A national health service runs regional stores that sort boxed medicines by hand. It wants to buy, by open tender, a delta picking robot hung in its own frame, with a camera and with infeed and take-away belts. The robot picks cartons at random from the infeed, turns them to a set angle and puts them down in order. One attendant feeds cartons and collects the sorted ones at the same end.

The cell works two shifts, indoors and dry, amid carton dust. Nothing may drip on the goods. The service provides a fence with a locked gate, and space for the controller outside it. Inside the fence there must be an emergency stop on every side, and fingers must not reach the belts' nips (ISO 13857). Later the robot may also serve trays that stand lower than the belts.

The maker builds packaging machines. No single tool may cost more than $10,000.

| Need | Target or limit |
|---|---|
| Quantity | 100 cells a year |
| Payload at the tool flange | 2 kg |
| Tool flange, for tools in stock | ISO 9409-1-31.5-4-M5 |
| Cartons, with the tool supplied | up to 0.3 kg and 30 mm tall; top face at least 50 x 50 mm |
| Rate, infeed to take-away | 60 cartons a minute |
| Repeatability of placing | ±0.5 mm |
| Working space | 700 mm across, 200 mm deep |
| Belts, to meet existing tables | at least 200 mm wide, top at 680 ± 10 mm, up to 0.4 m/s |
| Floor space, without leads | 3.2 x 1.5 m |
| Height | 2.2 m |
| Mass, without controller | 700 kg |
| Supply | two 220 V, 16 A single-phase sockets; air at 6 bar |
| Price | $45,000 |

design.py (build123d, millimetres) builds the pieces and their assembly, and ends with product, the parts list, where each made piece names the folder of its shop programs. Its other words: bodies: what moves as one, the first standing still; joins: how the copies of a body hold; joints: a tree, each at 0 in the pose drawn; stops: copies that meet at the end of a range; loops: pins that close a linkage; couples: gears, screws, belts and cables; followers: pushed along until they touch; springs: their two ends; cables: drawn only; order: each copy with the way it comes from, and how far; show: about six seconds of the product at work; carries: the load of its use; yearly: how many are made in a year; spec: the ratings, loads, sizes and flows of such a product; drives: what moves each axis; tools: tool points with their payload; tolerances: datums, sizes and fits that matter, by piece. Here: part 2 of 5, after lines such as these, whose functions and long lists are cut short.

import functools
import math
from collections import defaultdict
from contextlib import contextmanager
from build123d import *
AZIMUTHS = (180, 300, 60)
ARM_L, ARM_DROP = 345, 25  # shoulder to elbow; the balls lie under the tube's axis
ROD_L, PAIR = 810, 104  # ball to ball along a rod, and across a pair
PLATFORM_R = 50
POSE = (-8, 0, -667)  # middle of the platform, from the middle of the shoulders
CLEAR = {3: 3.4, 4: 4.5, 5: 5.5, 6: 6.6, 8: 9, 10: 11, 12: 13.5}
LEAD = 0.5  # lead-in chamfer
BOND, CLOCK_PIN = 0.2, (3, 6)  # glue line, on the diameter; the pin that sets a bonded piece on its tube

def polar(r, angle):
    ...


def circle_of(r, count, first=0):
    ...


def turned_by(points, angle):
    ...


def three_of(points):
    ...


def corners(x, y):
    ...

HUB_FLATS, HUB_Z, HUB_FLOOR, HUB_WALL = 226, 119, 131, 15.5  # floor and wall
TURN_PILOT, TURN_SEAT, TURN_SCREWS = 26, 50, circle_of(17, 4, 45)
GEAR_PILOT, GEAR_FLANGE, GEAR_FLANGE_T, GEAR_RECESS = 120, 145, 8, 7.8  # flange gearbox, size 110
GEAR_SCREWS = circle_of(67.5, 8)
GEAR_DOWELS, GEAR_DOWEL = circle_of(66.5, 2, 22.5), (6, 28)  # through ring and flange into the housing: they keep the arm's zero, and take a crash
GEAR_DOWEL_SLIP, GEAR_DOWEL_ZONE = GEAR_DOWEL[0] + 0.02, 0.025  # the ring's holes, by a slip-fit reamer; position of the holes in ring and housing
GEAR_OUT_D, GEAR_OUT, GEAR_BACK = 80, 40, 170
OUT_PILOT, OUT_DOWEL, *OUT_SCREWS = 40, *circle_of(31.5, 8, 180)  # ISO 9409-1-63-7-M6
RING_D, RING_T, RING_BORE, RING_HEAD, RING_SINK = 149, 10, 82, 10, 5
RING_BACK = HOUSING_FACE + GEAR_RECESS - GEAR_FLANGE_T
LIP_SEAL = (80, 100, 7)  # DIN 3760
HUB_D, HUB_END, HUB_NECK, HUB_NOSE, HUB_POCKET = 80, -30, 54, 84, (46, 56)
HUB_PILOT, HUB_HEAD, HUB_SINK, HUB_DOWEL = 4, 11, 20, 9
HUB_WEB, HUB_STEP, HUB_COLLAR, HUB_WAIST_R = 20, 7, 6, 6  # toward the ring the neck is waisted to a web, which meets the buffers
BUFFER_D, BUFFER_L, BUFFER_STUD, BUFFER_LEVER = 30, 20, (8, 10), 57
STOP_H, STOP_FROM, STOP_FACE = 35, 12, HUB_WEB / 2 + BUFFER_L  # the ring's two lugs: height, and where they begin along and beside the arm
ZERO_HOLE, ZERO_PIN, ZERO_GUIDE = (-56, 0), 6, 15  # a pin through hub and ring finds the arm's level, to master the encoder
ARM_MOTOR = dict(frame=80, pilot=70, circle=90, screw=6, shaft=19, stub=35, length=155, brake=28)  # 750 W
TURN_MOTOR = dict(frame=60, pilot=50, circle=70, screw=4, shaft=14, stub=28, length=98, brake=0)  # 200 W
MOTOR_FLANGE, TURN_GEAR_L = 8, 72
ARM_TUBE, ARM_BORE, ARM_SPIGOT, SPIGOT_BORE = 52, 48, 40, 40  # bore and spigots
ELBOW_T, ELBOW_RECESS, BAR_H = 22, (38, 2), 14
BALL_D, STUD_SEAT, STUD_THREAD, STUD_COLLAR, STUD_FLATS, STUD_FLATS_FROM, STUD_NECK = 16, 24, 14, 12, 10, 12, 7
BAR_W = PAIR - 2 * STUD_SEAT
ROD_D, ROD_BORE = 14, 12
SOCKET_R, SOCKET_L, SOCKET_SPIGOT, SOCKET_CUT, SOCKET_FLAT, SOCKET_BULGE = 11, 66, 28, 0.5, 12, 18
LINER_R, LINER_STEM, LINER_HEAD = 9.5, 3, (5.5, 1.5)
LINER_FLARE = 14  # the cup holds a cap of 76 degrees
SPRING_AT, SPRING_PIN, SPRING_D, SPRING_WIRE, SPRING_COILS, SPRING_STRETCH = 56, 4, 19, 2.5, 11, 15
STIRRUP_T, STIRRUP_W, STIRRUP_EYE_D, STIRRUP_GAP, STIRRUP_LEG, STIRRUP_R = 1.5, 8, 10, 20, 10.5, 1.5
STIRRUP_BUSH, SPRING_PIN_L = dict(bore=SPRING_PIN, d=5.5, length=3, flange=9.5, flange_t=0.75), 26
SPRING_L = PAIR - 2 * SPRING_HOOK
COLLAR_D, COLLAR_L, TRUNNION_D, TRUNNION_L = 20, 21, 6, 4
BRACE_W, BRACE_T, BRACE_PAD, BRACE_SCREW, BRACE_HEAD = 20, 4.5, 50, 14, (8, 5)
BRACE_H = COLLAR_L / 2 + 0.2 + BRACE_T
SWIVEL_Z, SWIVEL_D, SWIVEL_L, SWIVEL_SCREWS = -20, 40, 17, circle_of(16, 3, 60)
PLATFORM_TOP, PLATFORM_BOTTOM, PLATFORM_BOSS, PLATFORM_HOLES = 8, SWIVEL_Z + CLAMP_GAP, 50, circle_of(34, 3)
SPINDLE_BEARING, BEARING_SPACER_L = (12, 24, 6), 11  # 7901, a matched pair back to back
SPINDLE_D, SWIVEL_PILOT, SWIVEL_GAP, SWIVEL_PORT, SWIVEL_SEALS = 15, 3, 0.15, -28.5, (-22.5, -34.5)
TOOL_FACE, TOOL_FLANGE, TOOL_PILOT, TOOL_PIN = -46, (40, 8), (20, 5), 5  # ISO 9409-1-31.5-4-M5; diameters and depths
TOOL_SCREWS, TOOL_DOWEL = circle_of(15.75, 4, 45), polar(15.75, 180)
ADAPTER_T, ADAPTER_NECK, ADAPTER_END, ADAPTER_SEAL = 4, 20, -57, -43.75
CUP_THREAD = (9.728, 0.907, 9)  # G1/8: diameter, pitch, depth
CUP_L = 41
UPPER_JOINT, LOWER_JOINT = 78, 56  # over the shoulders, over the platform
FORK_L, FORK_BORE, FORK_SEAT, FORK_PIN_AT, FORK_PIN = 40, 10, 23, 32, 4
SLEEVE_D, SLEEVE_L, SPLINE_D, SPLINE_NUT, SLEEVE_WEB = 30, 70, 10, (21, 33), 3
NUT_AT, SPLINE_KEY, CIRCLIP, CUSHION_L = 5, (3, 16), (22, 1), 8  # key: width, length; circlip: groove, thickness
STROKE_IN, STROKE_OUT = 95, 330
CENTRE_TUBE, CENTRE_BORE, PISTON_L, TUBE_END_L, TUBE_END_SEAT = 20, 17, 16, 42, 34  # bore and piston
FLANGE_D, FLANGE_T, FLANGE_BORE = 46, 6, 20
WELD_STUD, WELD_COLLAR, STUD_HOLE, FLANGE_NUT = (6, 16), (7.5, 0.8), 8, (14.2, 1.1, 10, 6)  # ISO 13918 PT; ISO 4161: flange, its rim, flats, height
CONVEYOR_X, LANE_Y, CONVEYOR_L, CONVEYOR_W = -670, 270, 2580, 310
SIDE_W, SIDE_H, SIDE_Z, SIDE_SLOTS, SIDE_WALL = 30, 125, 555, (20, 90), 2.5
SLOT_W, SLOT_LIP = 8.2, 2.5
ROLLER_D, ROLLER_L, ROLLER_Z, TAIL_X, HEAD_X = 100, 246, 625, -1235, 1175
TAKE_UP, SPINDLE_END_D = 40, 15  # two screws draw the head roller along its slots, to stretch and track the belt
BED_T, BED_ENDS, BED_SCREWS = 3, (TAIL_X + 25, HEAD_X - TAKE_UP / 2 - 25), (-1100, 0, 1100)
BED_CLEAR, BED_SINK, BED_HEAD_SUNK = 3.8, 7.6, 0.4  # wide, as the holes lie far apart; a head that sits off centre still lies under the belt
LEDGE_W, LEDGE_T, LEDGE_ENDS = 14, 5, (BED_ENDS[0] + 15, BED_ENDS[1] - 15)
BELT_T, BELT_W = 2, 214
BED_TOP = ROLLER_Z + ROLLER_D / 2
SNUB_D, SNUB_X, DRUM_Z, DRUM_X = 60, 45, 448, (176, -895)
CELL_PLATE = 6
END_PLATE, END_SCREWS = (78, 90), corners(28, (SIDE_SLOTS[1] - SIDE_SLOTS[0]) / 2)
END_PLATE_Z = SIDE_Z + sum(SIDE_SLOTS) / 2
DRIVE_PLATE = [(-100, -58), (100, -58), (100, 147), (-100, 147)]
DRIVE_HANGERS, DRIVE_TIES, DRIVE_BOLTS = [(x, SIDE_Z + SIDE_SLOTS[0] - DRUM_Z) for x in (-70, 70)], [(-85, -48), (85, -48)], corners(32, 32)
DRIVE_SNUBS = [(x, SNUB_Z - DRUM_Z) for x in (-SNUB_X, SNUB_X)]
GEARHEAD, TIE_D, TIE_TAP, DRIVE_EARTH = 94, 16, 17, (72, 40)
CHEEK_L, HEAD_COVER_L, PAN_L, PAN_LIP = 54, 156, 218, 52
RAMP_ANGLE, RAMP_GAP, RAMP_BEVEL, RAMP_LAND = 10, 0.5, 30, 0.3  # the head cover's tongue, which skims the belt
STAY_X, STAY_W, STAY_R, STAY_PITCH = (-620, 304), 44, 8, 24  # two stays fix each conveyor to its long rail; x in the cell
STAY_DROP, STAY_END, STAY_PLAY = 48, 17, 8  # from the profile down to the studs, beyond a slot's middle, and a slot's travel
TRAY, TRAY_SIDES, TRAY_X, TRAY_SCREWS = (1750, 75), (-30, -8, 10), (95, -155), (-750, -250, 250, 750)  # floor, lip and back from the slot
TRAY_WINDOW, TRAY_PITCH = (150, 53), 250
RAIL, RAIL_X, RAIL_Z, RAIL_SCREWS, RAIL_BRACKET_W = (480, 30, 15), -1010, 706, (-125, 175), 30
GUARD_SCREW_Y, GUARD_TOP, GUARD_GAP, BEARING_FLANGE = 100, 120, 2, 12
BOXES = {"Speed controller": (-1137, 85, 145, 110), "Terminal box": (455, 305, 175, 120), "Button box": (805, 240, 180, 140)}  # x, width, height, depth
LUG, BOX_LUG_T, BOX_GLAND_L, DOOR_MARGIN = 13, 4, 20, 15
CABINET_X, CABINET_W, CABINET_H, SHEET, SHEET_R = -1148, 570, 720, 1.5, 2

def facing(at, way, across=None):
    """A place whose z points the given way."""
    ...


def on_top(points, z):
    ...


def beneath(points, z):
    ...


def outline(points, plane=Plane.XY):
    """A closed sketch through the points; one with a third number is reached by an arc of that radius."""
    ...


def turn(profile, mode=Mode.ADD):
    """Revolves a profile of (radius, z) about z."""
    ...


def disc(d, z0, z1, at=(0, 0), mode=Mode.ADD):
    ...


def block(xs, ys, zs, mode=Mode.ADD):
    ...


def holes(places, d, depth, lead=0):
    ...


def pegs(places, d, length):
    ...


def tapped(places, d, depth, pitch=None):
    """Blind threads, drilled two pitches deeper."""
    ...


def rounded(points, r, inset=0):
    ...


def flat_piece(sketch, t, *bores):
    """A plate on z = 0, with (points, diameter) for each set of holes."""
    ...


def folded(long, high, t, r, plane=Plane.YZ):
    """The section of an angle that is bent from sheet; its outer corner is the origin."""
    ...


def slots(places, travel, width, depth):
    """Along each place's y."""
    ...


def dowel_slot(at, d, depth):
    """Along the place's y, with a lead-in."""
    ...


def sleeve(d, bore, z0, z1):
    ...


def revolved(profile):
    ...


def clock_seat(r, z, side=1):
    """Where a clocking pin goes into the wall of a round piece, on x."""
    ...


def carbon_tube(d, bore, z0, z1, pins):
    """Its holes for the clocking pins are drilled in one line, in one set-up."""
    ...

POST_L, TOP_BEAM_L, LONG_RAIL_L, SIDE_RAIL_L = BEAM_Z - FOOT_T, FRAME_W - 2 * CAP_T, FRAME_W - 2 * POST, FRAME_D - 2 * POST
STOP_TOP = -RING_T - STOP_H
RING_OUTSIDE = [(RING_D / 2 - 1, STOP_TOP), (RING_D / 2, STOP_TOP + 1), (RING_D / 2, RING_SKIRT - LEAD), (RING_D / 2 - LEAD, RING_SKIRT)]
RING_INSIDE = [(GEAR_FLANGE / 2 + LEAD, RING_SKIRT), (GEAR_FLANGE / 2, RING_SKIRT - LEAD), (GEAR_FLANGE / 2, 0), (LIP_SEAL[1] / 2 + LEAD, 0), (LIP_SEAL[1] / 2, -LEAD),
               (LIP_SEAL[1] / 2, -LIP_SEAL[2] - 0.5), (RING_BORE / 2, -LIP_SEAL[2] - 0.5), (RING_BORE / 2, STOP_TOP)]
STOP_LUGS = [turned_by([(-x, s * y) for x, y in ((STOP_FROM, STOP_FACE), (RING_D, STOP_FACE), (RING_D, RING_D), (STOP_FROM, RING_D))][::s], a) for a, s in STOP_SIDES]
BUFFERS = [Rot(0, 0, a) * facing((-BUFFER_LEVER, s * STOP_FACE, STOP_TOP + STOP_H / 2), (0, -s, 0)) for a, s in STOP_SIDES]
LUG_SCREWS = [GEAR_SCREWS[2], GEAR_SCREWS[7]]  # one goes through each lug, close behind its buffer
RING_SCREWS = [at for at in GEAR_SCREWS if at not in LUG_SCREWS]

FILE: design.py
def make_seal_ring():
    """Piloted and dowelled, it clamps the gearbox and holds its seal; two lugs carry the buffers that the arm's hub meets."""
    with BuildPart() as ring:
        turn(RING_OUTSIDE + RING_INSIDE)
        with BuildSketch(Plane.XY.offset(STOP_TOP)):
            Circle(RING_D / 2 + 1)
            for lug in STOP_LUGS:
                Polygon(*lug[::-1], align=None, mode=Mode.SUBTRACT)
        extrude(amount=STOP_H, mode=Mode.SUBTRACT)
        holes(on_top(GEAR_SCREWS, 0), CLEAR[5], -STOP_TOP)
        holes(beneath(RING_SCREWS, -RING_T) + beneath(LUG_SCREWS, STOP_TOP), RING_HEAD, RING_SINK)
        holes(BUFFERS, BUFFER_STUD[0], 25)
        holes(on_top([ZERO_HOLE], 0), ZERO_PIN, RING_T)
        holes(on_top(GEAR_DOWELS, 0), GEAR_DOWEL_SLIP, RING_T)
    return ring.part


def make_lip_seal():
    shaft, bore, width = LIP_SEAL
    return revolved([(shaft / 2, width - 2), (shaft / 2 + 2, 0), (bore / 2, 0), (bore / 2, width), (bore / 2 - 2, width), (bore / 2 - 2, 2), (shaft / 2 + 4, 2),
                     (shaft / 2 + 2, width - 1), (shaft / 2, width - 1)])


def make_buffer():
    """Polyurethane on a steel plate with a stud, drawn as one soft piece"""
    d, length = BUFFER_STUD
    return revolved([(0, -length), (d / 2, -length), (d / 2, 0), (BUFFER_D / 2, 0), (BUFFER_D / 2, BUFFER_L - 1), (BUFFER_D / 2 - 1, BUFFER_L), (0, BUFFER_L)])


def motor_screws(motor):
    return circle_of(motor["circle"] / 2, 4, 45)


def motor_seat(motor, z):
    """The adapter at a gearbox's back, to the motor's flange."""
    half = motor["frame"] / 2
    extrude(Pos(0, 0, z) * rounded(corners(half, half), 5), -22)
    disc(motor["pilot"], z - 4, z, mode=Mode.SUBTRACT)
    holes(on_top(motor_screws(motor), z), motor["screw"], 14)


ARM_CLAMP, TURN_CLAMP = facing((14.5, 6, 155), (0, 1, 0)), facing((11, 4, 59), (0, 1, 0))  # seats of the clamping screws


def clamping_hub(profile, seat, d):
    with BuildPart() as hub:
        turn(profile)
        block((0, 25), (-0.75, 0.75), (seat.position.Z - 9, seat.position.Z + 9), Mode.SUBTRACT)
        holes([seat * Pos(0, 0, 20)], 1.8 * d, 20)
        holes([seat], CLEAR[d], seat.position.Y)
        holes([seat], d, 25)
    return hub.part


def make_arm_gearbox():
    """Case and ring gears"""
    rim = GEAR_FLANGE / 2 - 0.02
    with BuildPart() as case:
        turn([(0, RING_BACK), (rim - LEAD, RING_BACK), (rim, RING_BACK + LEAD), (rim, RING_BACK + GEAR_FLANGE_T), (GEAR_PILOT / 2 - 0.05, RING_BACK + GEAR_FLANGE_T),
              (GEAR_PILOT / 2 - 0.05, 76),
              (57, 78), (57, 116), (46, 120), (46, GEAR_BACK - 22), (0, GEAR_BACK - 22)])
        motor_seat(ARM_MOTOR, GEAR_BACK)
        turn([(0, 50), (41, 50), (41, 58), (53, 58), (53, 76), (46, 76), (46, 110), (36, 110), (36, 131), (22, 131), (22, 146), (24, 146), (24, GEAR_BACK),
              (0, GEAR_BACK)], Mode.SUBTRACT)
        holes([ARM_CLAMP * Pos(0, 0, 50)], 11, 50)
        holes(beneath(GEAR_SCREWS, RING_BACK), CLEAR[5], GEAR_FLANGE_T)
        holes(beneath(GEAR_DOWELS, RING_BACK), GEAR_DOWEL[0] + 0.2, GEAR_FLANGE_T)
    return case.part


def make_arm_gearbox_bearing():
    """The pair of angular rings that carries the arm"""
    return sleeve(106, GEAR_OUT_D + 0.06, 58, 76)


def make_arm_gearbox_output():
    """Output flange, carriers and planets"""
    with BuildPart() as output:
        disc(GEAR_OUT_D, GEAR_OUT, 77)
        disc(88, 77, 84)
        pegs(on_top(circle_of(27.5, 3), 84), 36, 22)
        disc(66, 106, 112)
        pegs(on_top(circle_of(21.5, 3, 60), 112), 28, 16)
        holes(beneath([(0, 0)], GEAR_OUT), OUT_PILOT, 6, LEAD)
        holes(beneath(OUT_SCREWS, GEAR_OUT), 6, 13)
        holes(beneath([OUT_DOWEL], GEAR_OUT), 6, 9)
    return output.part


def make_arm_gearbox_input():
    """Sun and clamping hub"""
    bore = ARM_MOTOR["shaft"] / 2
    return clamping_hub([(0, 113), (7, 113), (7, 132), (21.95, 132), (21.95, 145), (21, 145), (21, 163), (bore, 163), (bore, 134), (0, 134)], ARM_CLAMP, 5)


def motor_zones(motor):
    """Along the motor from its flange: the end of the winding, of the rear bearing, of the brake."""
    brake_end = motor["length"] - 28
    return brake_end - motor["brake"] - 14, brake_end - motor["brake"], brake_end


def motor_case(motor):
    half, shaft = motor["frame"] / 2, motor["shaft"] / 2
    winding, bearing, brake = motor_zones(motor)
    with BuildPart() as case:
        extrude(rounded(corners(half, half), 5), brake)
        with Locations(*on_top(circle_of(motor["circle"] / 2 + motor["screw"] * 0.8, 4, 45), MOTOR_FLANGE)):
            Box(motor["screw"] * 3.2, motor["screw"] * 3.2, brake, align=(Align.CENTER, Align.CENTER, Align.MIN), mode=Mode.SUBTRACT)
        disc(motor["pilot"] - 0.04, -3, 0)
        disc(motor["frame"] - 10, brake, motor["length"])
        for z in (winding - 20, brake + 4):
            block((-10, 10), (half - 8, half + 8), (z, z + 20))
        room = half - 0.6 * motor["screw"] - 3
        turn([(0, -3), (shaft + 1, -3), (shaft + 1, 2), (shaft + 11, 2), (shaft + 11, 14), (room, 14), (room, winding), (shaft + 11, winding), (shaft + 11, bearing - 2),
              (shaft + 1, bearing - 2), (shaft + 1, bearing),
              (room - 2, bearing), (room - 2, motor["length"] - 3), (0, motor["length"] - 3)], Mode.SUBTRACT)
        holes(on_top(motor_screws(motor), MOTOR_FLANGE), CLEAR[motor["screw"]], MOTOR_FLANGE)
    return case.part


def motor_stator(motor):
    return sleeve(motor["frame"] - 1.2 * motor["screw"] - 6, motor["frame"] / 2 + 1, 17, motor_zones(motor)[0] - 3)


def motor_rotor(motor):
    winding, bearing, brake = motor_zones(motor)
    with BuildPart() as rotor:
        disc(motor["shaft"], -motor["stub"], brake)
        disc(motor["frame"] / 2, 20, winding - 6)
        disc(motor["shaft"] + 5, 14, winding)
        disc(8, brake, brake + 14)
        if motor["brake"]:
            disc(56, bearing + 1, bearing + 4)
    return rotor.part


def motor_bearing(motor):
    return sleeve(motor["shaft"] + 22, motor["shaft"] + 0.04, 0, 12)


def motor_encoder(motor):
    with BuildPart() as encoder:
        brake = motor_zones(motor)[2]
        disc(40, brake + 3, motor["length"] - 3)
        disc(8.1, brake + 3, brake + 15, mode=Mode.SUBTRACT)
    return encoder.part


def make_arm_brake():
    _, bearing, brake = motor_zones(ARM_MOTOR)
    return sleeve(ARM_MOTOR["frame"] - 1.2 * ARM_MOTOR["screw"] - 10, 24, bearing + 4.3, brake)


def make_plug():
    """The keyed plug of a motor's lead"""
    with BuildPart() as plug:
        block((-9, 9), (-9, 9), (0, 14))
        chamfer(plug.edges().filter_by(Axis.Z).sort_by(Axis.X)[0], 3)
    return plug.part


# Upper arm

HUB_SPIGOT = facing((-HUB_NOSE, 0, 0), (-1, 0, 0), (0, 0, 1))
ARM_TUBE_L = ARM_L - ELBOW_T / 2 - HUB_NOSE
HUB_CLOCK, ELBOW_CLOCK = HUB_SPIGOT * clock_seat(ARM_TUBE / 2, ARM_SPIGOT / 2), clock_seat(ARM_TUBE / 2, ARM_SPIGOT / 2, -1)


def spigot_profile():
    r = (ARM_BORE - BOND) / 2
    return [(0, 0), (r, 0), (r, ARM_SPIGOT - 1), (r - 1, ARM_SPIGOT), (0, ARM_SPIGOT)]


def hub_plan():
    with BuildSketch() as plan:
        Circle(HUB_D / 2)
        Rectangle(HUB_NOSE, HUB_NECK, align=(Align.MAX, Align.CENTER))
        fillet(plan.vertices().filter_by_position(Axis.X, 1 - HUB_NOSE, -1), 12)
    return plan.sketch


def hub_waist():
    with BuildSketch() as plan:
        Circle(HUB_D / 2)
        Rectangle(HUB_NOSE, HUB_WEB, align=(Align.MAX, Align.CENTER))
        with Locations((-HUB_NOSE, 0)):
            Rectangle(HUB_COLLAR, HUB_NECK, align=(Align.MIN, Align.CENTER))
        fillet([v for v in plan.vertices() if abs(abs(v.Y) - HUB_WEB / 2) < 0.01], HUB_WAIST_R)
    return plan.sketch


HUB_SLOT = Pos(*OUT_DOWEL, GEAR_OUT) * Rot(0, 0, 90)


def make_arm_hub():
    """Piloted and dowelled on the gearbox's flange; the arm's tube is pinned and bonded over its spigot."""
    spigot = revolved(spigot_profile())
    with BuildPart() as hub:
        extrude(Pos(0, 0, HUB_END) * hub_plan(), HUB_STEP - HUB_END)
        extrude(Pos(0, 0, HUB_STEP) * hub_waist(), GEAR_OUT - HUB_STEP)
        turn([(0, GEAR_OUT), (OUT_PILOT / 2 - 0.02, GEAR_OUT), (OUT_PILOT / 2 - 0.02, GEAR_OUT + HUB_PILOT - LEAD), (OUT_PILOT / 2 - 0.02 - LEAD, GEAR_OUT + HUB_PILOT),
              (0, GEAR_OUT + HUB_PILOT)])
        add(HUB_SPIGOT * spigot)
        holes([HUB_SPIGOT * Pos(0, 0, ARM_SPIGOT)], SPIGOT_BORE, ARM_SPIGOT)
        holes(beneath([(0, 0)], HUB_END), *HUB_POCKET)
        holes(beneath(OUT_SCREWS, HUB_END), CLEAR[6], GEAR_OUT - HUB_END)
        holes(beneath(OUT_SCREWS, HUB_END), HUB_HEAD, HUB_SINK)
        dowel_slot(HUB_SLOT, 6, HUB_DOWEL)
        holes(on_top([ZERO_HOLE], GEAR_OUT), ZERO_PIN, ZERO_GUIDE)
        holes(beneath([ZERO_HOLE], HUB_END), ZERO_PIN + 1, GEAR_OUT - HUB_END - ZERO_GUIDE)
        holes([HUB_CLOCK], CLOCK_PIN[0], ARM_TUBE / 2)
    return hub.part


def make_arm_tube():
    return carbon_tube(ARM_TUBE, ARM_BORE, 0, ARM_TUBE_L, (ARM_SPIGOT / 2, ARM_TUBE_L - ARM_SPIGOT / 2))


ELBOW_TAPS = [facing((s * BAR_W / 2, -ARM_DROP, -ELBOW_T / 2), (s, 0, 0)) for s in (-1, 1)]
STUD_TAP_DEPTH, ELBOW_BORE_DEPTH = STUD_THREAD + 2, ARM_SPIGOT + 4


def elbow_plan():
    with BuildSketch() as plan:
        Circle(ARM_TUBE / 2)
        with Locations((0, -ARM_DROP)):
            Rectangle(BAR_W, BAR_H)
        fillet([v for v in plan.vertices() if abs(v.Y + ARM_DROP - BAR_H / 2) < 0.01 and abs(v.X) < BAR_W / 2 - 1], 3.5)
    return plan.sketch


def make_elbow_crosspiece():
    with BuildPart() as elbow:
        extrude(elbow_plan(), -ELBOW_T)
        turn(spigot_profile())
        holes(on_top([(0, 0)], ARM_SPIGOT), SPIGOT_BORE, ELBOW_BORE_DEPTH)
        holes(beneath([(0, 0)], -ELBOW_T), *ELBOW_RECESS)
        tapped(ELBOW_TAPS, 8, STUD_TAP_DEPTH)
        holes([ELBOW_CLOCK], CLOCK_PIN[0], ARM_TUBE / 2)
    return elbow.part


# Forearm

BALL_R = BALL_D / 2 - 0.02
BALL_END = math.sqrt(BALL_R ** 2 - (STUD_NECK / 2) ** 2)
STUD_SHANK = [(STUD_NECK / 2, BALL_END), (STUD_NECK / 2, 10), (STUD_COLLAR / 2, STUD_SEAT - 5), (STUD_COLLAR / 2, STUD_SEAT), (3.1, STUD_SEAT), (3.1, STUD_SEAT + 2.5),
              (4, STUD_SEAT + 2.5),
              (4, STUD_SEAT + STUD_THREAD - 1), (3, STUD_SEAT + STUD_THREAD)]


def make_ball_stud():
    """The ball's centre is the origin; the M8 end is locked with compound."""
    with BuildPart() as stud:
        turn([(0, -BALL_R), (BALL_R, 0, -BALL_R), (*STUD_SHANK[0], -BALL_R), *STUD_SHANK[1:], (0, STUD_SEAT + STUD_THREAD)])
        for s in (-1, 1):
            block((s * STUD_FLATS / 2, s * STUD_COLLAR), (-STUD_COLLAR, STUD_COLLAR), (STUD_FLATS_FROM, STUD_SEAT), Mode.SUBTRACT)
    return stud.part


SOCKET_BLEND = 20  # the radius that leads the head's thin shell into the shank, tangent to both
SOCKET_TANGENT = math.degrees(math.acos((ROD_D / 2 + SOCKET_BLEND) / (SOCKET_R + SOCKET_BLEND)))
SOCKET_SHANK = [polar(SOCKET_R, SOCKET_TANGENT), (ROD_D / 2, polar(SOCKET_R + SOCKET_BLEND, SOCKET_TANGENT)[1], SOCKET_BLEND), (ROD_D / 2, SPRING_AT - 10),
                (SOCKET_BULGE / 2, SPRING_AT - 5), (SOCKET_BULGE / 2, SPRING_AT + 5),
                (ROD_D / 2, SOCKET_L), ((ROD_BORE - BOND) / 2, SOCKET_L), ((ROD_BORE - BOND) / 2, SOCKET_L + SOCKET_SPIGOT - 1),
                ((ROD_BORE - BOND) / 2 - 1, SOCKET_L + SOCKET_SPIGOT)]
SOCKET_DRILL, SOCKET_PIN = (8, SOCKET_SPIGOT + 2), facing((0, 10, SPRING_AT), (0, 1, 0))
SOCKET_CLOCK = clock_seat(ROD_D / 2, SOCKET_L + SOCKET_SPIGOT / 2)


def make_rod_socket():
    """Open toward +x; a ball that is pushed out toward the rod leaves over a ramp of 45 degrees."""
    with BuildPart() as socket:
        turn([(0, -SOCKET_R), (SOCKET_R, 0, -SOCKET_R), (*SOCKET_SHANK[0], -SOCKET_R), *SOCKET_SHANK[1:], (0, SOCKET_L + SOCKET_SPIGOT)])
        extrude(outline([(-SOCKET_CUT, -20), (20, -20), (20, SOCKET_FLAT + SOCKET_CUT + 20), (-SOCKET_CUT, SOCKET_FLAT)], Plane.XZ), 20, both=True, mode=Mode.SUBTRACT)
        Sphere(LINER_R, rotation=(0, 90, 0), mode=Mode.SUBTRACT)
        holes([facing((0, 0, 0), (1, 0, 0))], LINER_STEM, 12)
        holes([SOCKET_PIN], SPRING_PIN, 20)
        holes(on_top([(0, 0)], SOCKET_L + SOCKET_SPIGOT), *SOCKET_DRILL)
        holes([SOCKET_CLOCK], CLOCK_PIN[0], ROD_D / 2)
    return socket.part


def liner_rim(r):
    return math.sqrt(r * r - SOCKET_CUT ** 2), -SOCKET_CUT


def under_ball(r, ball):
    return r, -math.sqrt(ball * ball - r * r)


STEM_R, CUP_R = LINER_STEM / 2 - 0.08, BALL_D / 2 + 0.01
FLARE_FROM = polar(CUP_R, -LINER_FLARE)
FLARE_TO = (FLARE_FROM[0] - (FLARE_FROM[1] + SOCKET_CUT) * math.tan(math.radians(LINER_FLARE)), -SOCKET_CUT)
LINER_CUP = [(0, -CUP_R), (*FLARE_FROM, -CUP_R), FLARE_TO, liner_rim(LINER_R), (*under_ball(STEM_R, LINER_R), LINER_R)]


def make_socket_liner():
    """Its stem goes through the socket's wall and is staked hot."""
    return revolved([*LINER_CUP, under_ball(STEM_R, SOCKET_R), (*under_ball(LINER_HEAD[0] / 2, SOCKET_R), -SOCKET_R), (LINER_HEAD[0] / 2, -SOCKET_R - 0.5),
                     (1.5, -SOCKET_R - LINER_HEAD[1], 1.5), (0, -SOCKET_R - LINER_HEAD[1])])


def make_forearm_rod():
    pin = SOCKET_CLOCK.position.Z
    return carbon_tube(ROD_D, ROD_BORE, SOCKET_L, ROD_L - SOCKET_L, (pin, ROD_L / 2, ROD_L - pin))


STIRRUP_EYES = [facing((0, s * STIRRUP_GAP / 2, 0), (0, s, 0)) for s in (-1, 1)]


def stirrup_side(out):
    """The strip's inner face, or with out its outer one: two legs and a pointed nose."""
    half, knee, start = STIRRUP_GAP / 2 + out, STIRRUP_LEG + out * math.tan(math.pi / 8), out - STIRRUP_EYE_D
    with BuildSketch() as side:
        Polygon((start, -half), (knee, -half), (knee + half, 0), (knee, half), (start, half), align=None)
        fillet(side.vertices().filter_by_position(Axis.X, 0, PAIR), STIRRUP_R + out)
    return side.sketch


def make_spring_stirrup():
    """A bail that pivots about y; the spring's loop hangs in its nose, at +x."""
    with BuildPart() as stirrup:
        extrude(stirrup_side(STIRRUP_T) - stirrup_side(0), STIRRUP_EYE_D / 2, both=True)
        with BuildSketch(Plane.XZ):
            Rectangle(PAIR / 2, STIRRUP_W, align=(Align.MIN, Align.CENTER))
            Circle(STIRRUP_EYE_D / 2)
            Circle(STIRRUP_BUSH["d"] / 2, mode=Mode.SUBTRACT)
        extrude(amount=STIRRUP_GAP, both=True, mode=Mode.INTERSECT)
    return stirrup.part


def make_rod_spring():
    return sleeve(SPRING_D, SPRING_D - 2 * SPRING_WIRE, 0, SPRING_L)


COLLAR_HALF = [(COLLAR_D / 2, COLLAR_L / 2 - LEAD), (COLLAR_D / 2 - LEAD, COLLAR_L / 2), (TRUNNION_D / 2 - 0.04, COLLAR_L / 2),
               (TRUNNION_D / 2 - 0.04, COLLAR_L / 2 + TRUNNION_L - LEAD), (TRUNNION_D / 2 - 0.04 - LEAD, COLLAR_L / 2 + TRUNNION_L)]
COLLAR_CROSS, COLLAR_CLOCK = facing((COLLAR_D / 2, 0, 0), (1, 0, 0)), facing((0, COLLAR_D / 2, 0), (0, 1, 0))


def make_brace_collar():
    with BuildPart() as collar:
        end = COLLAR_L / 2 + TRUNNION_L
        turn([(0, -end), *[(r, -z) for r, z in reversed(COLLAR_HALF)], *COLLAR_HALF, (0, end)])
        holes([COLLAR_CROSS], ROD_D + BOND, COLLAR_D)
        holes([COLLAR_CLOCK], CLOCK_PIN[0], COLLAR_D / 2)
    return collar.part


BRACE_EYES = [(-PAIR / 2, 0), (PAIR / 2, 0)]


def brace_plan():
    with BuildSketch() as plan:
        SlotCenterToCenter(PAIR, BRACE_W)
    return plan.sketch


def make_brace_half():
    """Two alike meet on z = 0; each takes one screw's head and the other's thread."""
    with BuildPart() as brace:
        extrude(Pos(0, 0, BRACE_H - BRACE_T) * brace_plan(), BRACE_T)
        block((-BRACE_PAD / 2, BRACE_PAD / 2), (-BRACE_W / 2, BRACE_W / 2), (0, BRACE_H - BRACE_T))
        holes(on_top(BRACE_EYES, BRACE_H), TRUNNION_D, BRACE_T)
        holes(on_top([(-BRACE_SCREW, 0)], BRACE_H), 4, BRACE_H)
        holes(on_top([(BRACE_SCREW, 0)], BRACE_H), CLEAR[4], BRACE_H)
        holes(on_top([(BRACE_SCREW, 0)], BRACE_H), *BRACE_HEAD)
    return brace.part


# Platform and axis 4

PLATFORM_TAPS = [Rot(0, 0, 120 * k) * facing((PLATFORM_R, s * BAR_W / 2, 0), (0, s, 0)) for k in range(3) for s in (-1, 1)]
PLATFORM_HOLE_D, PLATFORM_WEB, SWIVEL_TAP_DEPTH = 14, 20.5, 8
BEARING_SPACER, INNER_SPACER = (SPINDLE_BEARING[1] - 0.1, 21), (15.5, SPINDLE_BEARING[0] + 0.1)  # outside and bore
LOWER_BEARING = SWIVEL_Z + SWIVEL_PILOT
UPPER_BEARING = LOWER_BEARING + SPINDLE_BEARING[2] + BEARING_SPACER_L
BEARING_BORE_L = UPPER_BEARING + SPINDLE_BEARING[2] - PLATFORM_BOTTOM


def platform_plan():
    with BuildSketch() as plan:
        Polygon(*three_of([(PLATFORM_R - 12, -BAR_W / 2), (PLATFORM_R + 7, -BAR_W / 2), (PLATFORM_R + 7, BAR_W / 2), (PLATFORM_R - 12, BAR_W / 2)]), align=None)
        fillet([v for v in plan.vertices() if math.hypot(v.X, v.Y) < PLATFORM_R], 10)
    return plan.sketch


def make_platform():
    with BuildPart() as platform:
        extrude(Pos(0, 0, -PLATFORM_TOP) * platform_plan(), 2 * PLATFORM_TOP)
        disc(PLATFORM_BOSS, PLATFORM_BOTTOM, 0)
        holes(on_top([(0, 0)], PLATFORM_TOP), PLATFORM_WEB, PLATFORM_TOP - PLATFORM_BOTTOM)
        holes(beneath([(0, 0)], PLATFORM_BOTTOM), SPINDLE_BEARING[1], BEARING_BORE_L, LEAD)
        holes(on_top(PLATFORM_HOLES, PLATFORM_TOP), PLATFORM_HOLE_D, 2 * PLATFORM_TOP)
        holes(on_top(SWIVEL_SCREWS, PLATFORM_TOP), CLEAR[3], PLATFORM_TOP - PLATFORM_BOTTOM)
        tapped(PLATFORM_TAPS, 8, STUD_TAP_DEPTH)
    return platform.part


def make_inner_spacer():
    """Ground inside the outer one, in one pass, so that the two are alike within 0.002 and the nut gives the pair its own light preload"""
    return sleeve(*INNER_SPACER, 0, BEARING_SPACER_L)


def make_bearing_spacer():
    return sleeve(*BEARING_SPACER, 0, BEARING_SPACER_L)


SPINDLE_TOP = LOWER_JOINT - FORK_SEAT - 1
SPINDLE_NUT_Z, SPINDLE_THREAD_END = PLATFORM_TOP + 1, LOWER_JOINT - FORK_L
STUB_R, GROOVE_D, GROOVE_W = FORK_BORE / 2 - 0.02, 17.7, 2
TOOL_R, TOOL_BACK, AIR_WAY = TOOL_FLANGE[0] / 2, TOOL_FACE + TOOL_FLANGE[1], 5
AIR_GROOVE = [(SPINDLE_D / 2 - depth, SWIVEL_PORT + z) for depth, z in ((0, -4), (0.75, -2), (0.75, 2), (0, 4))]  # its flanks ease a seal over the cross hole
SPINDLE = [(TOOL_R - LEAD, TOOL_FACE), (TOOL_R, TOOL_FACE + LEAD), (TOOL_R, TOOL_BACK - LEAD), (TOOL_R - LEAD, TOOL_BACK), (SPINDLE_D / 2, TOOL_BACK), *AIR_GROOVE,
           (SPINDLE_D / 2, LOWER_BEARING - 1), (SPINDLE_D / 2 - 0.4, LOWER_BEARING), (6, LOWER_BEARING), (6, SPINDLE_THREAD_END - 1), (STUB_R, SPINDLE_THREAD_END),
           (STUB_R, SPINDLE_TOP - LEAD), (STUB_R - LEAD, SPINDLE_TOP)]
TOOL_RECESS = [(TOOL_PILOT[0] / 2 + LEAD, TOOL_FACE), (TOOL_PILOT[0] / 2, TOOL_FACE + LEAD), (TOOL_PILOT[0] / 2, TOOL_FACE + TOOL_PILOT[1]),
               (AIR_WAY / 2, TOOL_FACE + TOOL_PILOT[1])]
AIR_WAY_L = SWIVEL_PORT + 2.5 - TOOL_FACE
SPINDLE_PORT, SPINDLE_PIN = (facing((SPINDLE_D / 2, 0, z), (1, 0, 0)) for z in (SWIVEL_PORT, LOWER_JOINT - FORK_PIN_AT))


def make_spindle():
    """Ends in the tool flange; hollow from there up to a cross hole between the swivel's two seals."""
    with BuildPart() as spindle:
        turn([(0, TOOL_RECESS[-1][1]), *TOOL_RECESS[-2::-1], *SPINDLE, (0, SPINDLE_TOP)])
        holes(beneath([(0, 0)], TOOL_FACE), AIR_WAY, AIR_WAY_L)
        holes(beneath(TOOL_SCREWS, TOOL_FACE), 5, TOOL_FLANGE[1])
        holes(beneath([TOOL_DOWEL], TOOL_FACE), TOOL_PIN, TOOL_FLANGE[1])
        holes([SPINDLE_PORT], 3, SPINDLE_D)
        holes([SPINDLE_PIN], FORK_PIN, SPINDLE_D)
    return spindle.part


SWIVEL_PILOT_R, SWIVEL_BORE_R = SPINDLE_BEARING[1] / 2 - 0.01, SPINDLE_D / 2 + SWIVEL_GAP
SWIVEL_OUTSIDE = [(SWIVEL_D / 2 - 1, -SWIVEL_L), (SWIVEL_D / 2, 1 - SWIVEL_L), (SWIVEL_D / 2, -LEAD), (SWIVEL_D / 2 - LEAD, 0), (SWIVEL_PILOT_R, 0),
                  (SWIVEL_PILOT_R, SWIVEL_PILOT - 0.3), (SWIVEL_PILOT_R - 0.3, SWIVEL_PILOT)]
SWIVEL_INSIDE = [(PLATFORM_WEB / 2, SWIVEL_PILOT), (PLATFORM_WEB / 2, SWIVEL_PILOT - 1), (SWIVEL_BORE_R, SWIVEL_PILOT - 1), (SWIVEL_BORE_R, LEAD - SWIVEL_L),
                 (SWIVEL_BORE_R + LEAD, -SWIVEL_L)]
SWIVEL_GROOVES = [z - SWIVEL_Z for z in SWIVEL_SEALS]
SWIVEL_TAP, PORT_DEPTH, PORT_D = facing((SWIVEL_D / 2, 0, SWIVEL_PORT - SWIVEL_Z), (1, 0, 0)), 6.5, 2.5
SWIVEL_ZERO, SWIVEL_ZERO_DEPTH = turned_by([TOOL_DOWEL], -AZIMUTHS[2]), 6  # a pin through the flange's dowel hole into this masters axis 4

def make_vacuum_swivel():
    """Its pilot clamps the bearings' outer rings while its flange stays clear of the platform; the seals lie in its grooves and run on the steel spindle."""
    with BuildPart() as swivel:
        turn(SWIVEL_OUTSIDE + SWIVEL_INSIDE)
        for z in SWIVEL_GROOVES:
            disc(GROOVE_D, z - GROOVE_W / 2, z + GROOVE_W / 2, mode=Mode.SUBTRACT)
        tapped(on_top(SWIVEL_SCREWS, 0), 3, SWIVEL_TAP_DEPTH)
        tapped([SWIVEL_TAP], 5, PORT_DEPTH)
        holes([SWIVEL_TAP], PORT_D, SWIVEL_D / 2)
        holes(beneath(SWIVEL_ZERO, -SWIVEL_L), TOOL_PIN, SWIVEL_ZERO_DEPTH)
    return swivel.part


def o_ring(shaft, bore):
    """A cord of 1.5, as it lies between the two diameters."""
    with BuildPart() as ring:
        Torus((shaft + bore) / 4, 0.75)
    return ring.part


ADAPTER_PILOT_R, ADAPTER_TOP, ADAPTER_UNDER = TOOL_PILOT[0] / 2 - 0.03, TOOL_FACE + TOOL_PILOT[1] - 0.5, TOOL_FACE - ADAPTER_T
ADAPTER = [(ADAPTER_NECK / 2 - LEAD, ADAPTER_END), (ADAPTER_NECK / 2, ADAPTER_END + LEAD), (ADAPTER_NECK / 2, ADAPTER_UNDER), (TOOL_R - LEAD, ADAPTER_UNDER),
           (TOOL_R, ADAPTER_UNDER + LEAD), (TOOL_R, TOOL_FACE), (ADAPTER_PILOT_R, TOOL_FACE), (ADAPTER_PILOT_R, ADAPTER_TOP - 0.3), (ADAPTER_PILOT_R - 0.3, ADAPTER_TOP)]


def make_cup_adapter():
    """Takes one cup's holder; piloted, dowelled and sealed in the tool flange."""
    low, high = ADAPTER_SEAL - GROOVE_W / 2, ADAPTER_SEAL + GROOVE_W / 2
    with BuildPart() as adapter:
        turn([(AIR_WAY / 2, ADAPTER_END), *ADAPTER, (AIR_WAY / 2, ADAPTER_TOP)])
        turn([(GROOVE_D / 2, low), (TOOL_R, low), (TOOL_R, high), (GROOVE_D / 2, high)], Mode.SUBTRACT)
        tapped(beneath([(0, 0)], ADAPTER_END), CUP_THREAD[0], CUP_THREAD[2], CUP_THREAD[1])
        holes(on_top(TOOL_SCREWS, TOOL_FACE), CLEAR[5], ADAPTER_T)
        holes(on_top([TOOL_DOWEL], TOOL_FACE), TOOL_PIN, ADAPTER_T)
    return adapter.part


def make_hose_nipple():
    return revolved([(1.25, -5), (2.5, -5), (2.5, 0), (4, 0), (4, 4), (2, 4), (2, 8), (2.5, 8), (1.8, 12), (1.25, 12)])


def make_cup_holder():
    r = CUP_THREAD[0] / 2
    return revolved([(2.5, 7), (r, 7), (r, 0), (13, 0), (14, -2), (14, -8), (12, -11), (14, -15), (14, -19), (12, -22), (13, -33), (2.5, -33)])


def make_suction_cup():
    return revolved([(2.5, -33), (13, -33), (17, 1 - CUP_L), (17, -CUP_L), (15.5, -CUP_L), (10, -36), (2.5, -36)])


def make_joint_fork():
    """Hub along +z, ears on x."""
    with BuildPart() as fork:
        with BuildSketch(Plane.XZ) as side:
            add(rounded([(-15, -20), (15, -20), (15, FORK_SEAT), (-15, FORK_SEAT)], 8))
            add(rounded([(-11, -30), (11, -30), (11, FORK_SEAT - 5), (-11, FORK_SEAT - 5)], 5), mode=Mode.SUBTRACT)
        extrude(amount=5, both=True)
        with BuildSketch(Plane.YZ):
            SlotCenterPoint((0, FORK_SEAT), (0, 0), 10)
            Circle(2.53, mode=Mode.SUBTRACT)
        extrude(amount=15, both=True, mode=Mode.INTERSECT)
        disc(18, FORK_SEAT - 3, FORK_L)
        holes(on_top([(0, 0)], FORK_L), FORK_BORE, FORK_L - FORK_SEAT)
        holes([facing((9, 0, FORK_PIN_AT), (1, 0, 0))], FORK_PIN, 18)
    return fork.part


def make_joint_cross():
    with BuildPart() as cross:
        Sphere(7)
        for tilt in ((0, 90, 0), (90, 0, 0)):
            Cylinder(2.5, 30, rotation=tilt)
            Cylinder(3.5, 21.9, rotation=tilt)
    return cross.part


TELESCOPE = Vector(POSE) + Vector(0, 0, LOWER_JOINT - UPPER_JOINT)  # from the upper joint to the lower
CUSHION_AT, NUT_END = NUT_AT - CIRCLIP[1] - CUSHION_L, NUT_AT + SPLINE_NUT[1]  # from the sleeve's mouth
SLEEVE_AT = FORK_L + STROKE_IN - CUSHION_AT  # from the upper joint
SPLINE_END = SLEEVE_AT + NUT_END + STROKE_OUT + CUSHION_L
CENTRE_TUBE_L = TELESCOPE.length - FORK_L - (TUBE_END_L - TUBE_END_SEAT) - SLEEVE_AT - NUT_END - SLEEVE_WEB


def make_spline_shaft():
    with BuildPart() as shaft:
        disc(SPLINE_D - 0.04, FORK_SEAT + 1, SPLINE_END)
        for s in (-1, 1):
            disc(2.4, FORK_L, SPLINE_END, (s * (SPLINE_D / 2 + 0.3), 0), Mode.SUBTRACT)
        holes([facing((0, 6, FORK_PIN_AT), (0, 1, 0))], FORK_PIN, 12)
        holes(on_top([(0, 0)], SPLINE_END), 4, 12)
    return shaft.part


KEY_SEAT = facing((0, (SPLINE_NUT[0] - SPLINE_KEY[0]) / 2, SPLINE_NUT[1] / 2), (0, 1, 0), (0, 0, 1))
KEYWAY_TO = (SPLINE_NUT[0] + SPLINE_KEY[0]) / 2 + 0.1


def make_parallel_key():
    """DIN 6885 A"""
    with BuildPart() as key:
        with BuildSketch():
            SlotOverall(SPLINE_KEY[1], SPLINE_KEY[0])
        extrude(amount=SPLINE_KEY[0])
    return key.part


def make_spline_nut():
    key = make_parallel_key()
    with BuildPart() as nut:
        disc(SPLINE_NUT[0] - 0.02, 0, SPLINE_NUT[1])
        disc(SPLINE_D + 0.04, 0, SPLINE_NUT[1], mode=Mode.SUBTRACT)
        for s in (-1, 1):
            disc(2.3, 0, SPLINE_NUT[1], (s * (SPLINE_D / 2 + 0.3), 0))
        add(KEY_SEAT * key, mode=Mode.SUBTRACT)
    return nut.part


def make_circlip():
    """DIN 472, drawn without its eyes"""
    with BuildPart() as clip:
        add(sleeve(CIRCLIP[0], CIRCLIP[0] - 5, 0, CIRCLIP[1]))
        block((-CIRCLIP[0], 0), (-2, 2), (0, CIRCLIP[1]), Mode.SUBTRACT)
    return clip.part


def make_sleeve_cushion():
    """Tight in the sleeve's mouth; the fork meets it at the end of the inward stroke."""
    return sleeve(SPLINE_NUT[0] + 0.5, SPLINE_D + 1, 0, CUSHION_L)


def make_piston_cushion():
    """Tight on the shaft above the piston; the nut meets it at the end of the outward stroke"""
    return sleeve(CENTRE_BORE - 1, SPLINE_D - 0.3, 0, CUSHION_L)


SLEEVE_PASSAGE = CENTRE_BORE + 0.5
SLEEVE_OUTSIDE = [(SLEEVE_D / 2 - 1, 0), (SLEEVE_D / 2, 1), (SLEEVE_D / 2, SLEEVE_L - 3), (SLEEVE_D / 2 - 2, SLEEVE_L)]
SLEEVE_TUBE_SEAT = [((CENTRE_TUBE + BOND) / 2 + LEAD, SLEEVE_L), ((CENTRE_TUBE + BOND) / 2, SLEEVE_L - LEAD), ((CENTRE_TUBE + BOND) / 2, NUT_END + SLEEVE_WEB),
                    (SLEEVE_PASSAGE / 2, NUT_END + SLEEVE_WEB)]
SLEEVE_NUT_SEAT = [(SLEEVE_PASSAGE / 2, NUT_END), (SPLINE_NUT[0] / 2, NUT_END), (SPLINE_NUT[0] / 2, LEAD), (SPLINE_NUT[0] / 2 + LEAD, 0)]
CIRCLIP_GROOVE = (NUT_AT - CIRCLIP[1] - 0.1, NUT_AT)


def make_spline_sleeve():
    """The nut is keyed in it, and held between its shoulder and a circlip."""
    with BuildPart() as piece:
        turn(SLEEVE_OUTSIDE + SLEEVE_TUBE_SEAT + SLEEVE_NUT_SEAT)
        disc(CIRCLIP[0], *CIRCLIP_GROOVE, mode=Mode.SUBTRACT)
        block((0, KEYWAY_TO), (-SPLINE_KEY[0] / 2, SPLINE_KEY[0] / 2), (0, SLEEVE_L), Mode.SUBTRACT)
    return piece.part


PISTON = [(CENTRE_BORE / 2 - 0.65, 0), (CENTRE_BORE / 2 - 0.15, LEAD), (CENTRE_BORE / 2 - 0.15, PISTON_L - LEAD), (CENTRE_BORE / 2 - 0.65, PISTON_L)]
PISTON_HEAD, PISTON_SINK, PISTON_WASHER = 12.5, 8, (12, 4.3, 0, 1)


def make_guide_piston():
    """Steadies the shaft's end in the tube and ends the stroke"""
    with BuildPart() as piston:
        turn([(CLEAR[4] / 2, 0), *PISTON, (CLEAR[4] / 2, PISTON_L)])
        holes(on_top([(0, 0)], PISTON_L), PISTON_HEAD, PISTON_SINK)
    return piston.part


def make_centre_tube():
    return sleeve(CENTRE_TUBE, CENTRE_BORE, 0, CENTRE_TUBE_L)


TUBE_END_OUTSIDE = [(STUB_R - LEAD, FORK_SEAT + 1), (STUB_R, FORK_SEAT + 1 + LEAD), (STUB_R, FORK_L), (9, FORK_L), (SLEEVE_D / 2 - 1, FORK_L + 10),
                    (SLEEVE_D / 2 - 1, FORK_L + TUBE_END_L - 1), (SLEEVE_D / 2 - 2, FORK_L + TUBE_END_L)]
TUBE_END_INSIDE = [((CENTRE_TUBE + BOND) / 2 + LEAD, FORK_L + TUBE_END_L), ((CENTRE_TUBE + BOND) / 2, FORK_L + TUBE_END_L - LEAD),
                   ((CENTRE_TUBE + BOND) / 2, FORK_L + TUBE_END_L - TUBE_END_SEAT)]
TUBE_END_PIN = facing((6, 0, FORK_PIN_AT), (1, 0, 0))


def make_tube_end():
    with BuildPart() as end:
        turn([(0, FORK_SEAT + 1), *TUBE_END_OUTSIDE, *TUBE_END_INSIDE, (0, TUBE_END_INSIDE[-1][1])])
        holes([TUBE_END_PIN], FORK_PIN, 12)
    return end.part


FLANGE_OUTSIDE = [(FLANGE_D / 2 - 1, -FLANGE_T), (FLANGE_D / 2, 1 - FLANGE_T), (FLANGE_D / 2, 0), (TURN_PILOT / 2 - 0.05, 0), (TURN_PILOT / 2 - 0.05, 4 - LEAD),
                  (TURN_PILOT / 2 - 0.05 - LEAD, 4)]


def make_centre_flange():
    with BuildPart() as flange:
        turn([(FLANGE_BORE / 2, -FLANGE_T), *FLANGE_OUTSIDE, (FLANGE_BORE / 2, FLANGE_OUTSIDE[-1][1])])
        holes(on_top(TURN_SCREWS, 0), CLEAR[4], FLANGE_T)
    return flange.part


def make_turn_gearbox():
    """Planetary gearbox, size 40, whose output runs in a crossed-roller bearing"""
    with BuildPart() as case:
        turn([(0, -2), (TURN_PILOT / 2 - 0.02, -2), (TURN_PILOT / 2 - 0.02, 0), (21, 0), (21, TURN_GEAR_L - 22), (0, TURN_GEAR_L - 22)])
        motor_seat(TURN_MOTOR, TURN_GEAR_L)
        turn([(0, -2), (6.03, -2), (6.03, 16), (17, 16), (17, 40), (14, 40), (14, 51), (18.5, 51), (18.5, TURN_GEAR_L), (0, TURN_GEAR_L)], Mode.SUBTRACT)
        holes([TURN_CLAMP * Pos(0, 0, 40)], 9, 40)
        holes(beneath(TURN_SCREWS, 0), 4, 10)
    return case.part


def make_turn_gearbox_output():
    with BuildPart() as output:
        disc(FORK_BORE - 0.04, UPPER_JOINT + FORK_SEAT + 1 - HUB_FLOOR, -3)
        disc(12, -3, 16.1)
        disc(32, 16.1, 22)
        pegs(on_top(circle_of(9.7, 3), 22), 14, 14)
        holes([facing((6, 0, UPPER_JOINT + FORK_PIN_AT - HUB_FLOOR), (1, 0, 0))], FORK_PIN, 12)
    return output.part


def make_turn_gearbox_input():
    bore = TURN_MOTOR["shaft"] / 2
    return clamping_hub([(0, 23), (2.4, 23), (2.4, 41), (13.95, 41), (13.95, 52), (16, 52), (16, 66), (bore, 66), (bore, 43), (0, 43)], TURN_CLAMP, 4)


# Conveyors


def slot(at, way, half=8, depth=8):
    """A T-slot's points, met going anticlockwise round a profile; way is the outward angle."""
    side = [(0, SLOT_W / 2), (-SLOT_LIP, SLOT_W / 2), (-SLOT_LIP, half), (-7.2, half), (-depth, half - depth + 7.2)]
    return [(at[0] + x, at[1] + y) for x, y in turned_by([(x, -y) for x, y in side] + side[::-1], way)]


LEDGE_Y = BED_TOP - BED_T - SIDE_Z
SIDE_SECTION = [(0, 0), *slot((SIDE_W / 2, 0), -90), (SIDE_W, 0), (SIDE_W, LEDGE_Y - LEDGE_T), (SIDE_W + LEDGE_W, LEDGE_Y - LEDGE_T), (SIDE_W + LEDGE_W, LEDGE_Y),
                (SIDE_W, LEDGE_Y), (SIDE_W, SIDE_H), *slot((SIDE_W / 2, SIDE_H), 90), (0, SIDE_H),
                *slot((0, SIDE_SLOTS[1]), 180), *slot((0, SIDE_SLOTS[0]), 180)]
SIDE_VOIDS = [[(x, y0), (SIDE_W - SIDE_WALL, y0), (SIDE_W - SIDE_WALL, y1), (x, y1)]
              for x, y0, y1 in ((11, 11, 28), (SIDE_WALL, 31, 58.5), (SIDE_WALL, 61, 79), (11, 82, 98), (SIDE_WALL, 101, 114))]
SIDE_TAIL_HOLE, SIDE_HEAD_SLOT = (facing((0, ROLLER_Z - SIDE_Z, z), (-1, 0, 0), (0, 0, 1)) for z in (TAIL_X, HEAD_X))
HEAD_SLOT_W = SPINDLE_END_D + 0.2
SIDE_BED_TAPS = [facing((SIDE_W + LEDGE_W / 2, LEDGE_Y, z), (0, 1, 0)) for z in BED_SCREWS]
BETWEEN_SIDES = CONVEYOR_W - 2 * SIDE_W
TONGUE_W = BETWEEN_SIDES - 2  # of the guards and covers that reach between the profiles
BED_HOLES = [(x, s * (BETWEEN_SIDES - LEDGE_W) / 2) for x in BED_SCREWS for s in (-1, 1)]


def extrusion(section, voids, z0, z1):
    with BuildPart() as bar:
        with BuildSketch(Plane.XY.offset(z0)):
            Polygon(*section, align=None)
            for void in voids:
                Polygon(*void, align=None, mode=Mode.SUBTRACT)
        extrude(amount=z1 - z0)
    return bar.part


def make_side_profile():
    """The head is at +z; the ledge for the bed is milled off beside both rollers."""
    with BuildPart() as side:
        add(extrusion(SIDE_SECTION, SIDE_VOIDS, -CONVEYOR_L / 2, CONVEYOR_L / 2))
        for start, s in zip(LEDGE_ENDS, (-1, 1)):
            block((SIDE_W, SIDE_W + LEDGE_W), (0, SIDE_H), (start, s * CONVEYOR_L / 2), Mode.SUBTRACT)
        with BuildSketch(Plane(SIDE_HEAD_SLOT)):
            SlotCenterToCenter(TAKE_UP, HEAD_SLOT_W)
        extrude(amount=-SIDE_W, mode=Mode.SUBTRACT)
        holes([SIDE_TAIL_HOLE], CLEAR[8], SIDE_W)
        holes(SIDE_BED_TAPS, 3, LEDGE_T)
    return side.part


def make_far_side_profile():
    near = make_side_profile()
    with BuildPart() as side:
        mirror(near, Plane.XY)
    return side.part


def make_side_cap():
    """Its ribbed plug grips in the profile's largest void; drawn smooth"""
    (_, y0), _, (_, y1), _ = SIDE_VOIDS[1]
    plug = SIDE_W / 2 - SIDE_WALL + 0.03
    with BuildPart() as cap:
        block((-SIDE_W / 2, SIDE_W / 2), (0, SIDE_H), (0, 3))
        block((-plug, plug), (y0, y1), (-10, 0))
    return cap.part


def make_slot_nut():
    with BuildPart() as nut:
        block((-6, 6), (-7.5, 7.5), (-7, -SLOT_LIP))
        block((-6, 6), (-3.9, 3.9), (-SLOT_LIP, -0.3))
        disc(6, -7, 0, mode=Mode.SUBTRACT)
    return nut.part


def make_belt_bed():
    (x0, x1), y = BED_ENDS, BETWEEN_SIDES / 2 - 0.5
    with BuildPart() as bed:
        extrude(rounded([(x0, -y), (x1, -y), (x1, y), (x0, y)], 3), BED_T)
        holes(on_top(BED_HOLES, BED_T), BED_CLEAR, BED_T, (BED_SINK - BED_CLEAR) / 2)
    return bed.part


HEAD_W = CONVEYOR_W + 2 * CELL_PLATE
TENSION_Y = (CONVEYOR_W - SIDE_W) / 2
TENSION_HOLES, CHEEK_HOLES = [(s * TENSION_Y, ROLLER_Z - SIDE_Z) for s in (-1, 1)], [(0, y) for y in SIDE_SLOTS]


def upright(w, h, r=1):
    return rounded([(-w / 2, 0), (w / 2, 0), (w / 2, h), (-w / 2, h)], r)


def make_head_plate():
    """Bears on the ends of both profiles, and takes the heads of the tension screws."""
    return flat_piece(upright(HEAD_W, SIDE_H), CELL_PLATE, (TENSION_HOLES, CLEAR[8]))


def make_head_cheek():
    return flat_piece(upright(CHEEK_L, SIDE_H), CELL_PLATE, (CHEEK_HOLES, CLEAR[6]))


def ramp_point(height, along):
    """In y and z: so far over the tongue's underside, and beyond its bend."""
    (y, z), = turned_by([(along, SHEET_R + height)], -RAMP_ANGLE)
    return HEAD_COVER_L + y, z - SHEET_R


RAMP_DROP = SIDE_Z + SIDE_H - BED_TOP - BELT_T - RAMP_GAP
RAMP_L = (RAMP_DROP + ramp_point(0, 0)[1]) / math.sin(math.radians(RAMP_ANGLE))
RAMP_EDGE = ramp_point(RAMP_LAND, RAMP_L)


def make_head_cover():
    """Closes the head roller's nip, and is a transfer plate: what the robot lets pass rides up its bevelled tongue, and is pushed off its end into a bin."""
    (y, z), (run, rise) = RAMP_EDGE, polar(RAMP_L, RAMP_BEVEL)
    with BuildPart() as cover:
        extrude(upright(HEAD_W, HEAD_COVER_L), SHEET)
        extrude(outline([(HEAD_COVER_L, 0), (*ramp_point(0, 0), SHEET_R), ramp_point(0, RAMP_L), ramp_point(SHEET, RAMP_L), ramp_point(SHEET, 0),
                         (HEAD_COVER_L, SHEET, -SHEET_R - SHEET)], Plane.YZ), TONGUE_W / 2, both=True)
        extrude(outline([(y + run, z - rise), (y + run, z + rise), (y - run, z + rise)], Plane.YZ), TONGUE_W / 2, both=True, mode=Mode.SUBTRACT)
    return cover.part


PAN_X = (CONVEYOR_L - PAN_L) / 2
PAN_HOLES = [(BOXES["Speed controller"][0] + PAN_X + x, y) for x, y in corners(BOXES["Speed controller"][1] / 2 + LUG, TENSION_Y)]


def pan_plan():
    """The flat, up to the lip's bend."""
    x0, x1, y = SHEET_R + SHEET - PAN_L / 2, PAN_L / 2, CONVEYOR_W / 2
    return rounded([(x0, -y), (x1, -y), (x1, y), (x0, y)], 3)


def make_nip_pan():
    with BuildPart() as pan:
        extrude(pan_plan(), SHEET)
        extrude(Pos(-PAN_L / 2, 0) * folded(PAN_L / 2, PAN_LIP, SHEET, SHEET_R, Plane.XZ), TONGUE_W / 2, both=True)
        holes(on_top(PAN_HOLES, SHEET), CLEAR[6], SHEET)
    return pan.part


STAY_REACH = SIDE_RAIL_L / 2 - LANE_Y - TENSION_Y  # from the rail to the profile's slot
STAY_SCREWS = on_top([(s * STAY_PITCH / 2, STAY_REACH) for s in (-1, 1)], CELL_PLATE)
STAY_STUDS = [facing((s * STAY_PITCH / 2, CELL_PLATE, STAY_DROP), (0, 1, 0), (1, 0, 0)) for s in (-1, 1)]


def make_conveyor_stay():
    """Lies under the profile with z = 0, and on the rail with y = 0; its slots take up the setting of the feet"""
    with BuildPart() as stay:
        extrude(folded(STAY_REACH + STAY_END, STAY_DROP + STAY_END, CELL_PLATE, STAY_R), STAY_W / 2, both=True)
        slots(STAY_SCREWS, STAY_PLAY, CLEAR[6], CELL_PLATE)
        slots(STAY_STUDS, STAY_PLAY, STUD_HOLE, CELL_PLATE)
    return stay.part


TRAY_WINDOWS = [k * TRAY_PITCH for k in range(-3, 4)]


def make_cable_tray():
    """Its back is z = 0 and its screws are on y = 0; leads come and go through the windows in its floor"""
    (length, width), (floor, lip, back) = TRAY, TRAY_SIDES
    with BuildPart() as tray:
        extrude(outline([(back, 0), (floor, 0), (floor, width), (lip, width), (lip, width - SHEET), (floor + SHEET, width - SHEET), (floor + SHEET, SHEET), (back, SHEET)],
                        Plane.YZ), length / 2, both=True)
        with BuildSketch(Plane.XZ.offset(-floor)):
            with Locations(*[(x, width / 2) for x in TRAY_WINDOWS]):
                RectangleRounded(*TRAY_WINDOW, 5)
        extrude(amount=-SHEET, mode=Mode.SUBTRACT)
        holes(on_top([(x, 0) for x in TRAY_SCREWS], SHEET), CLEAR[6], SHEET)
    return tray.part


RAIL_TAPS, RAIL_TAP_DEPTH = [facing((0, RAIL[2] / 2, x), (0, 1, 0)) for x in RAIL_SCREWS], 8
RAIL_BRACKET_HOLES = [(0, 0), (0, RAIL_Z - SIDE_Z - SIDE_SLOTS[1])]


def make_guide_rail():
    with BuildPart() as rail:
        block((-RAIL[1] / 2, RAIL[1] / 2), (-RAIL[2] / 2, RAIL[2] / 2), (-RAIL[0] / 2, RAIL[0] / 2))
        tapped(RAIL_TAPS, 6, RAIL_TAP_DEPTH)
    return rail.part


def make_rail_cap():
    x, y = RAIL[1] / 2 - 0.04, RAIL[2] / 2 - 0.04
    with BuildPart() as cap:
        block((-x - 1, x + 1), (-y - 1, y + 1), (-4, 1.5))
        block((-x, x), (-y, y), (-4, 0), Mode.SUBTRACT)
    return cap.part


def make_rail_bracket():
    x, top = RAIL_BRACKET_W / 2, RAIL_BRACKET_HOLES[1][1] + 12
    return flat_piece(rounded([(-x, -12), (x, -12), (x, top), (-x, top)], 3), CELL_PLATE, (RAIL_BRACKET_HOLES, CLEAR[6]))


END_SPINDLE = (0, ROLLER_Z - END_PLATE_Z)


def make_end_plate():
    return flat_piece(rounded(corners(END_PLATE[0] / 2, END_PLATE[1] / 2), 4), CELL_PLATE, (END_SCREWS, CLEAR[6]), ([END_SPINDLE], CLEAR[8]))


def drum_plate(*bores):
    return flat_piece(rounded(DRIVE_PLATE, 4), CELL_PLATE, (DRIVE_HANGERS, CLEAR[6]), (DRIVE_TIES + DRIVE_SNUBS, CLEAR[8]), ([(0, 0)], 30), *bores)


def make_drive_plate():
    return drum_plate(([*DRIVE_BOLTS, DRIVE_EARTH], 6))


def make_bearing_plate():
    return drum_plate((DRIVE_BOLTS, CLEAR[10]))


GUARD_X, GUARD_FLOOR, GUARD_W = DRIVE_TIES[1][0] + TIE_D / 2 + 0.5, DRIVE_TIES[1][1] - TIE_D / 2, CONVEYOR_W - 2
GUARD_STEP = SIDE_Z - DRUM_Z - 1
GUARD_SCREWS = [(DRIVE_TIES[1][0], s * GUARD_SCREW_Y) for s in (-1, 1)]


def trough(out):
    x, floor, top = GUARD_X + out, GUARD_FLOOR - out, GUARD_TOP - SHEET + out
    with BuildSketch(Plane.XZ) as side:
        Polygon((-x, floor), (x, floor), (x, top), (-x, top), align=None)
        fillet(side.vertices(), SHEET_R + out)
    return side.sketch
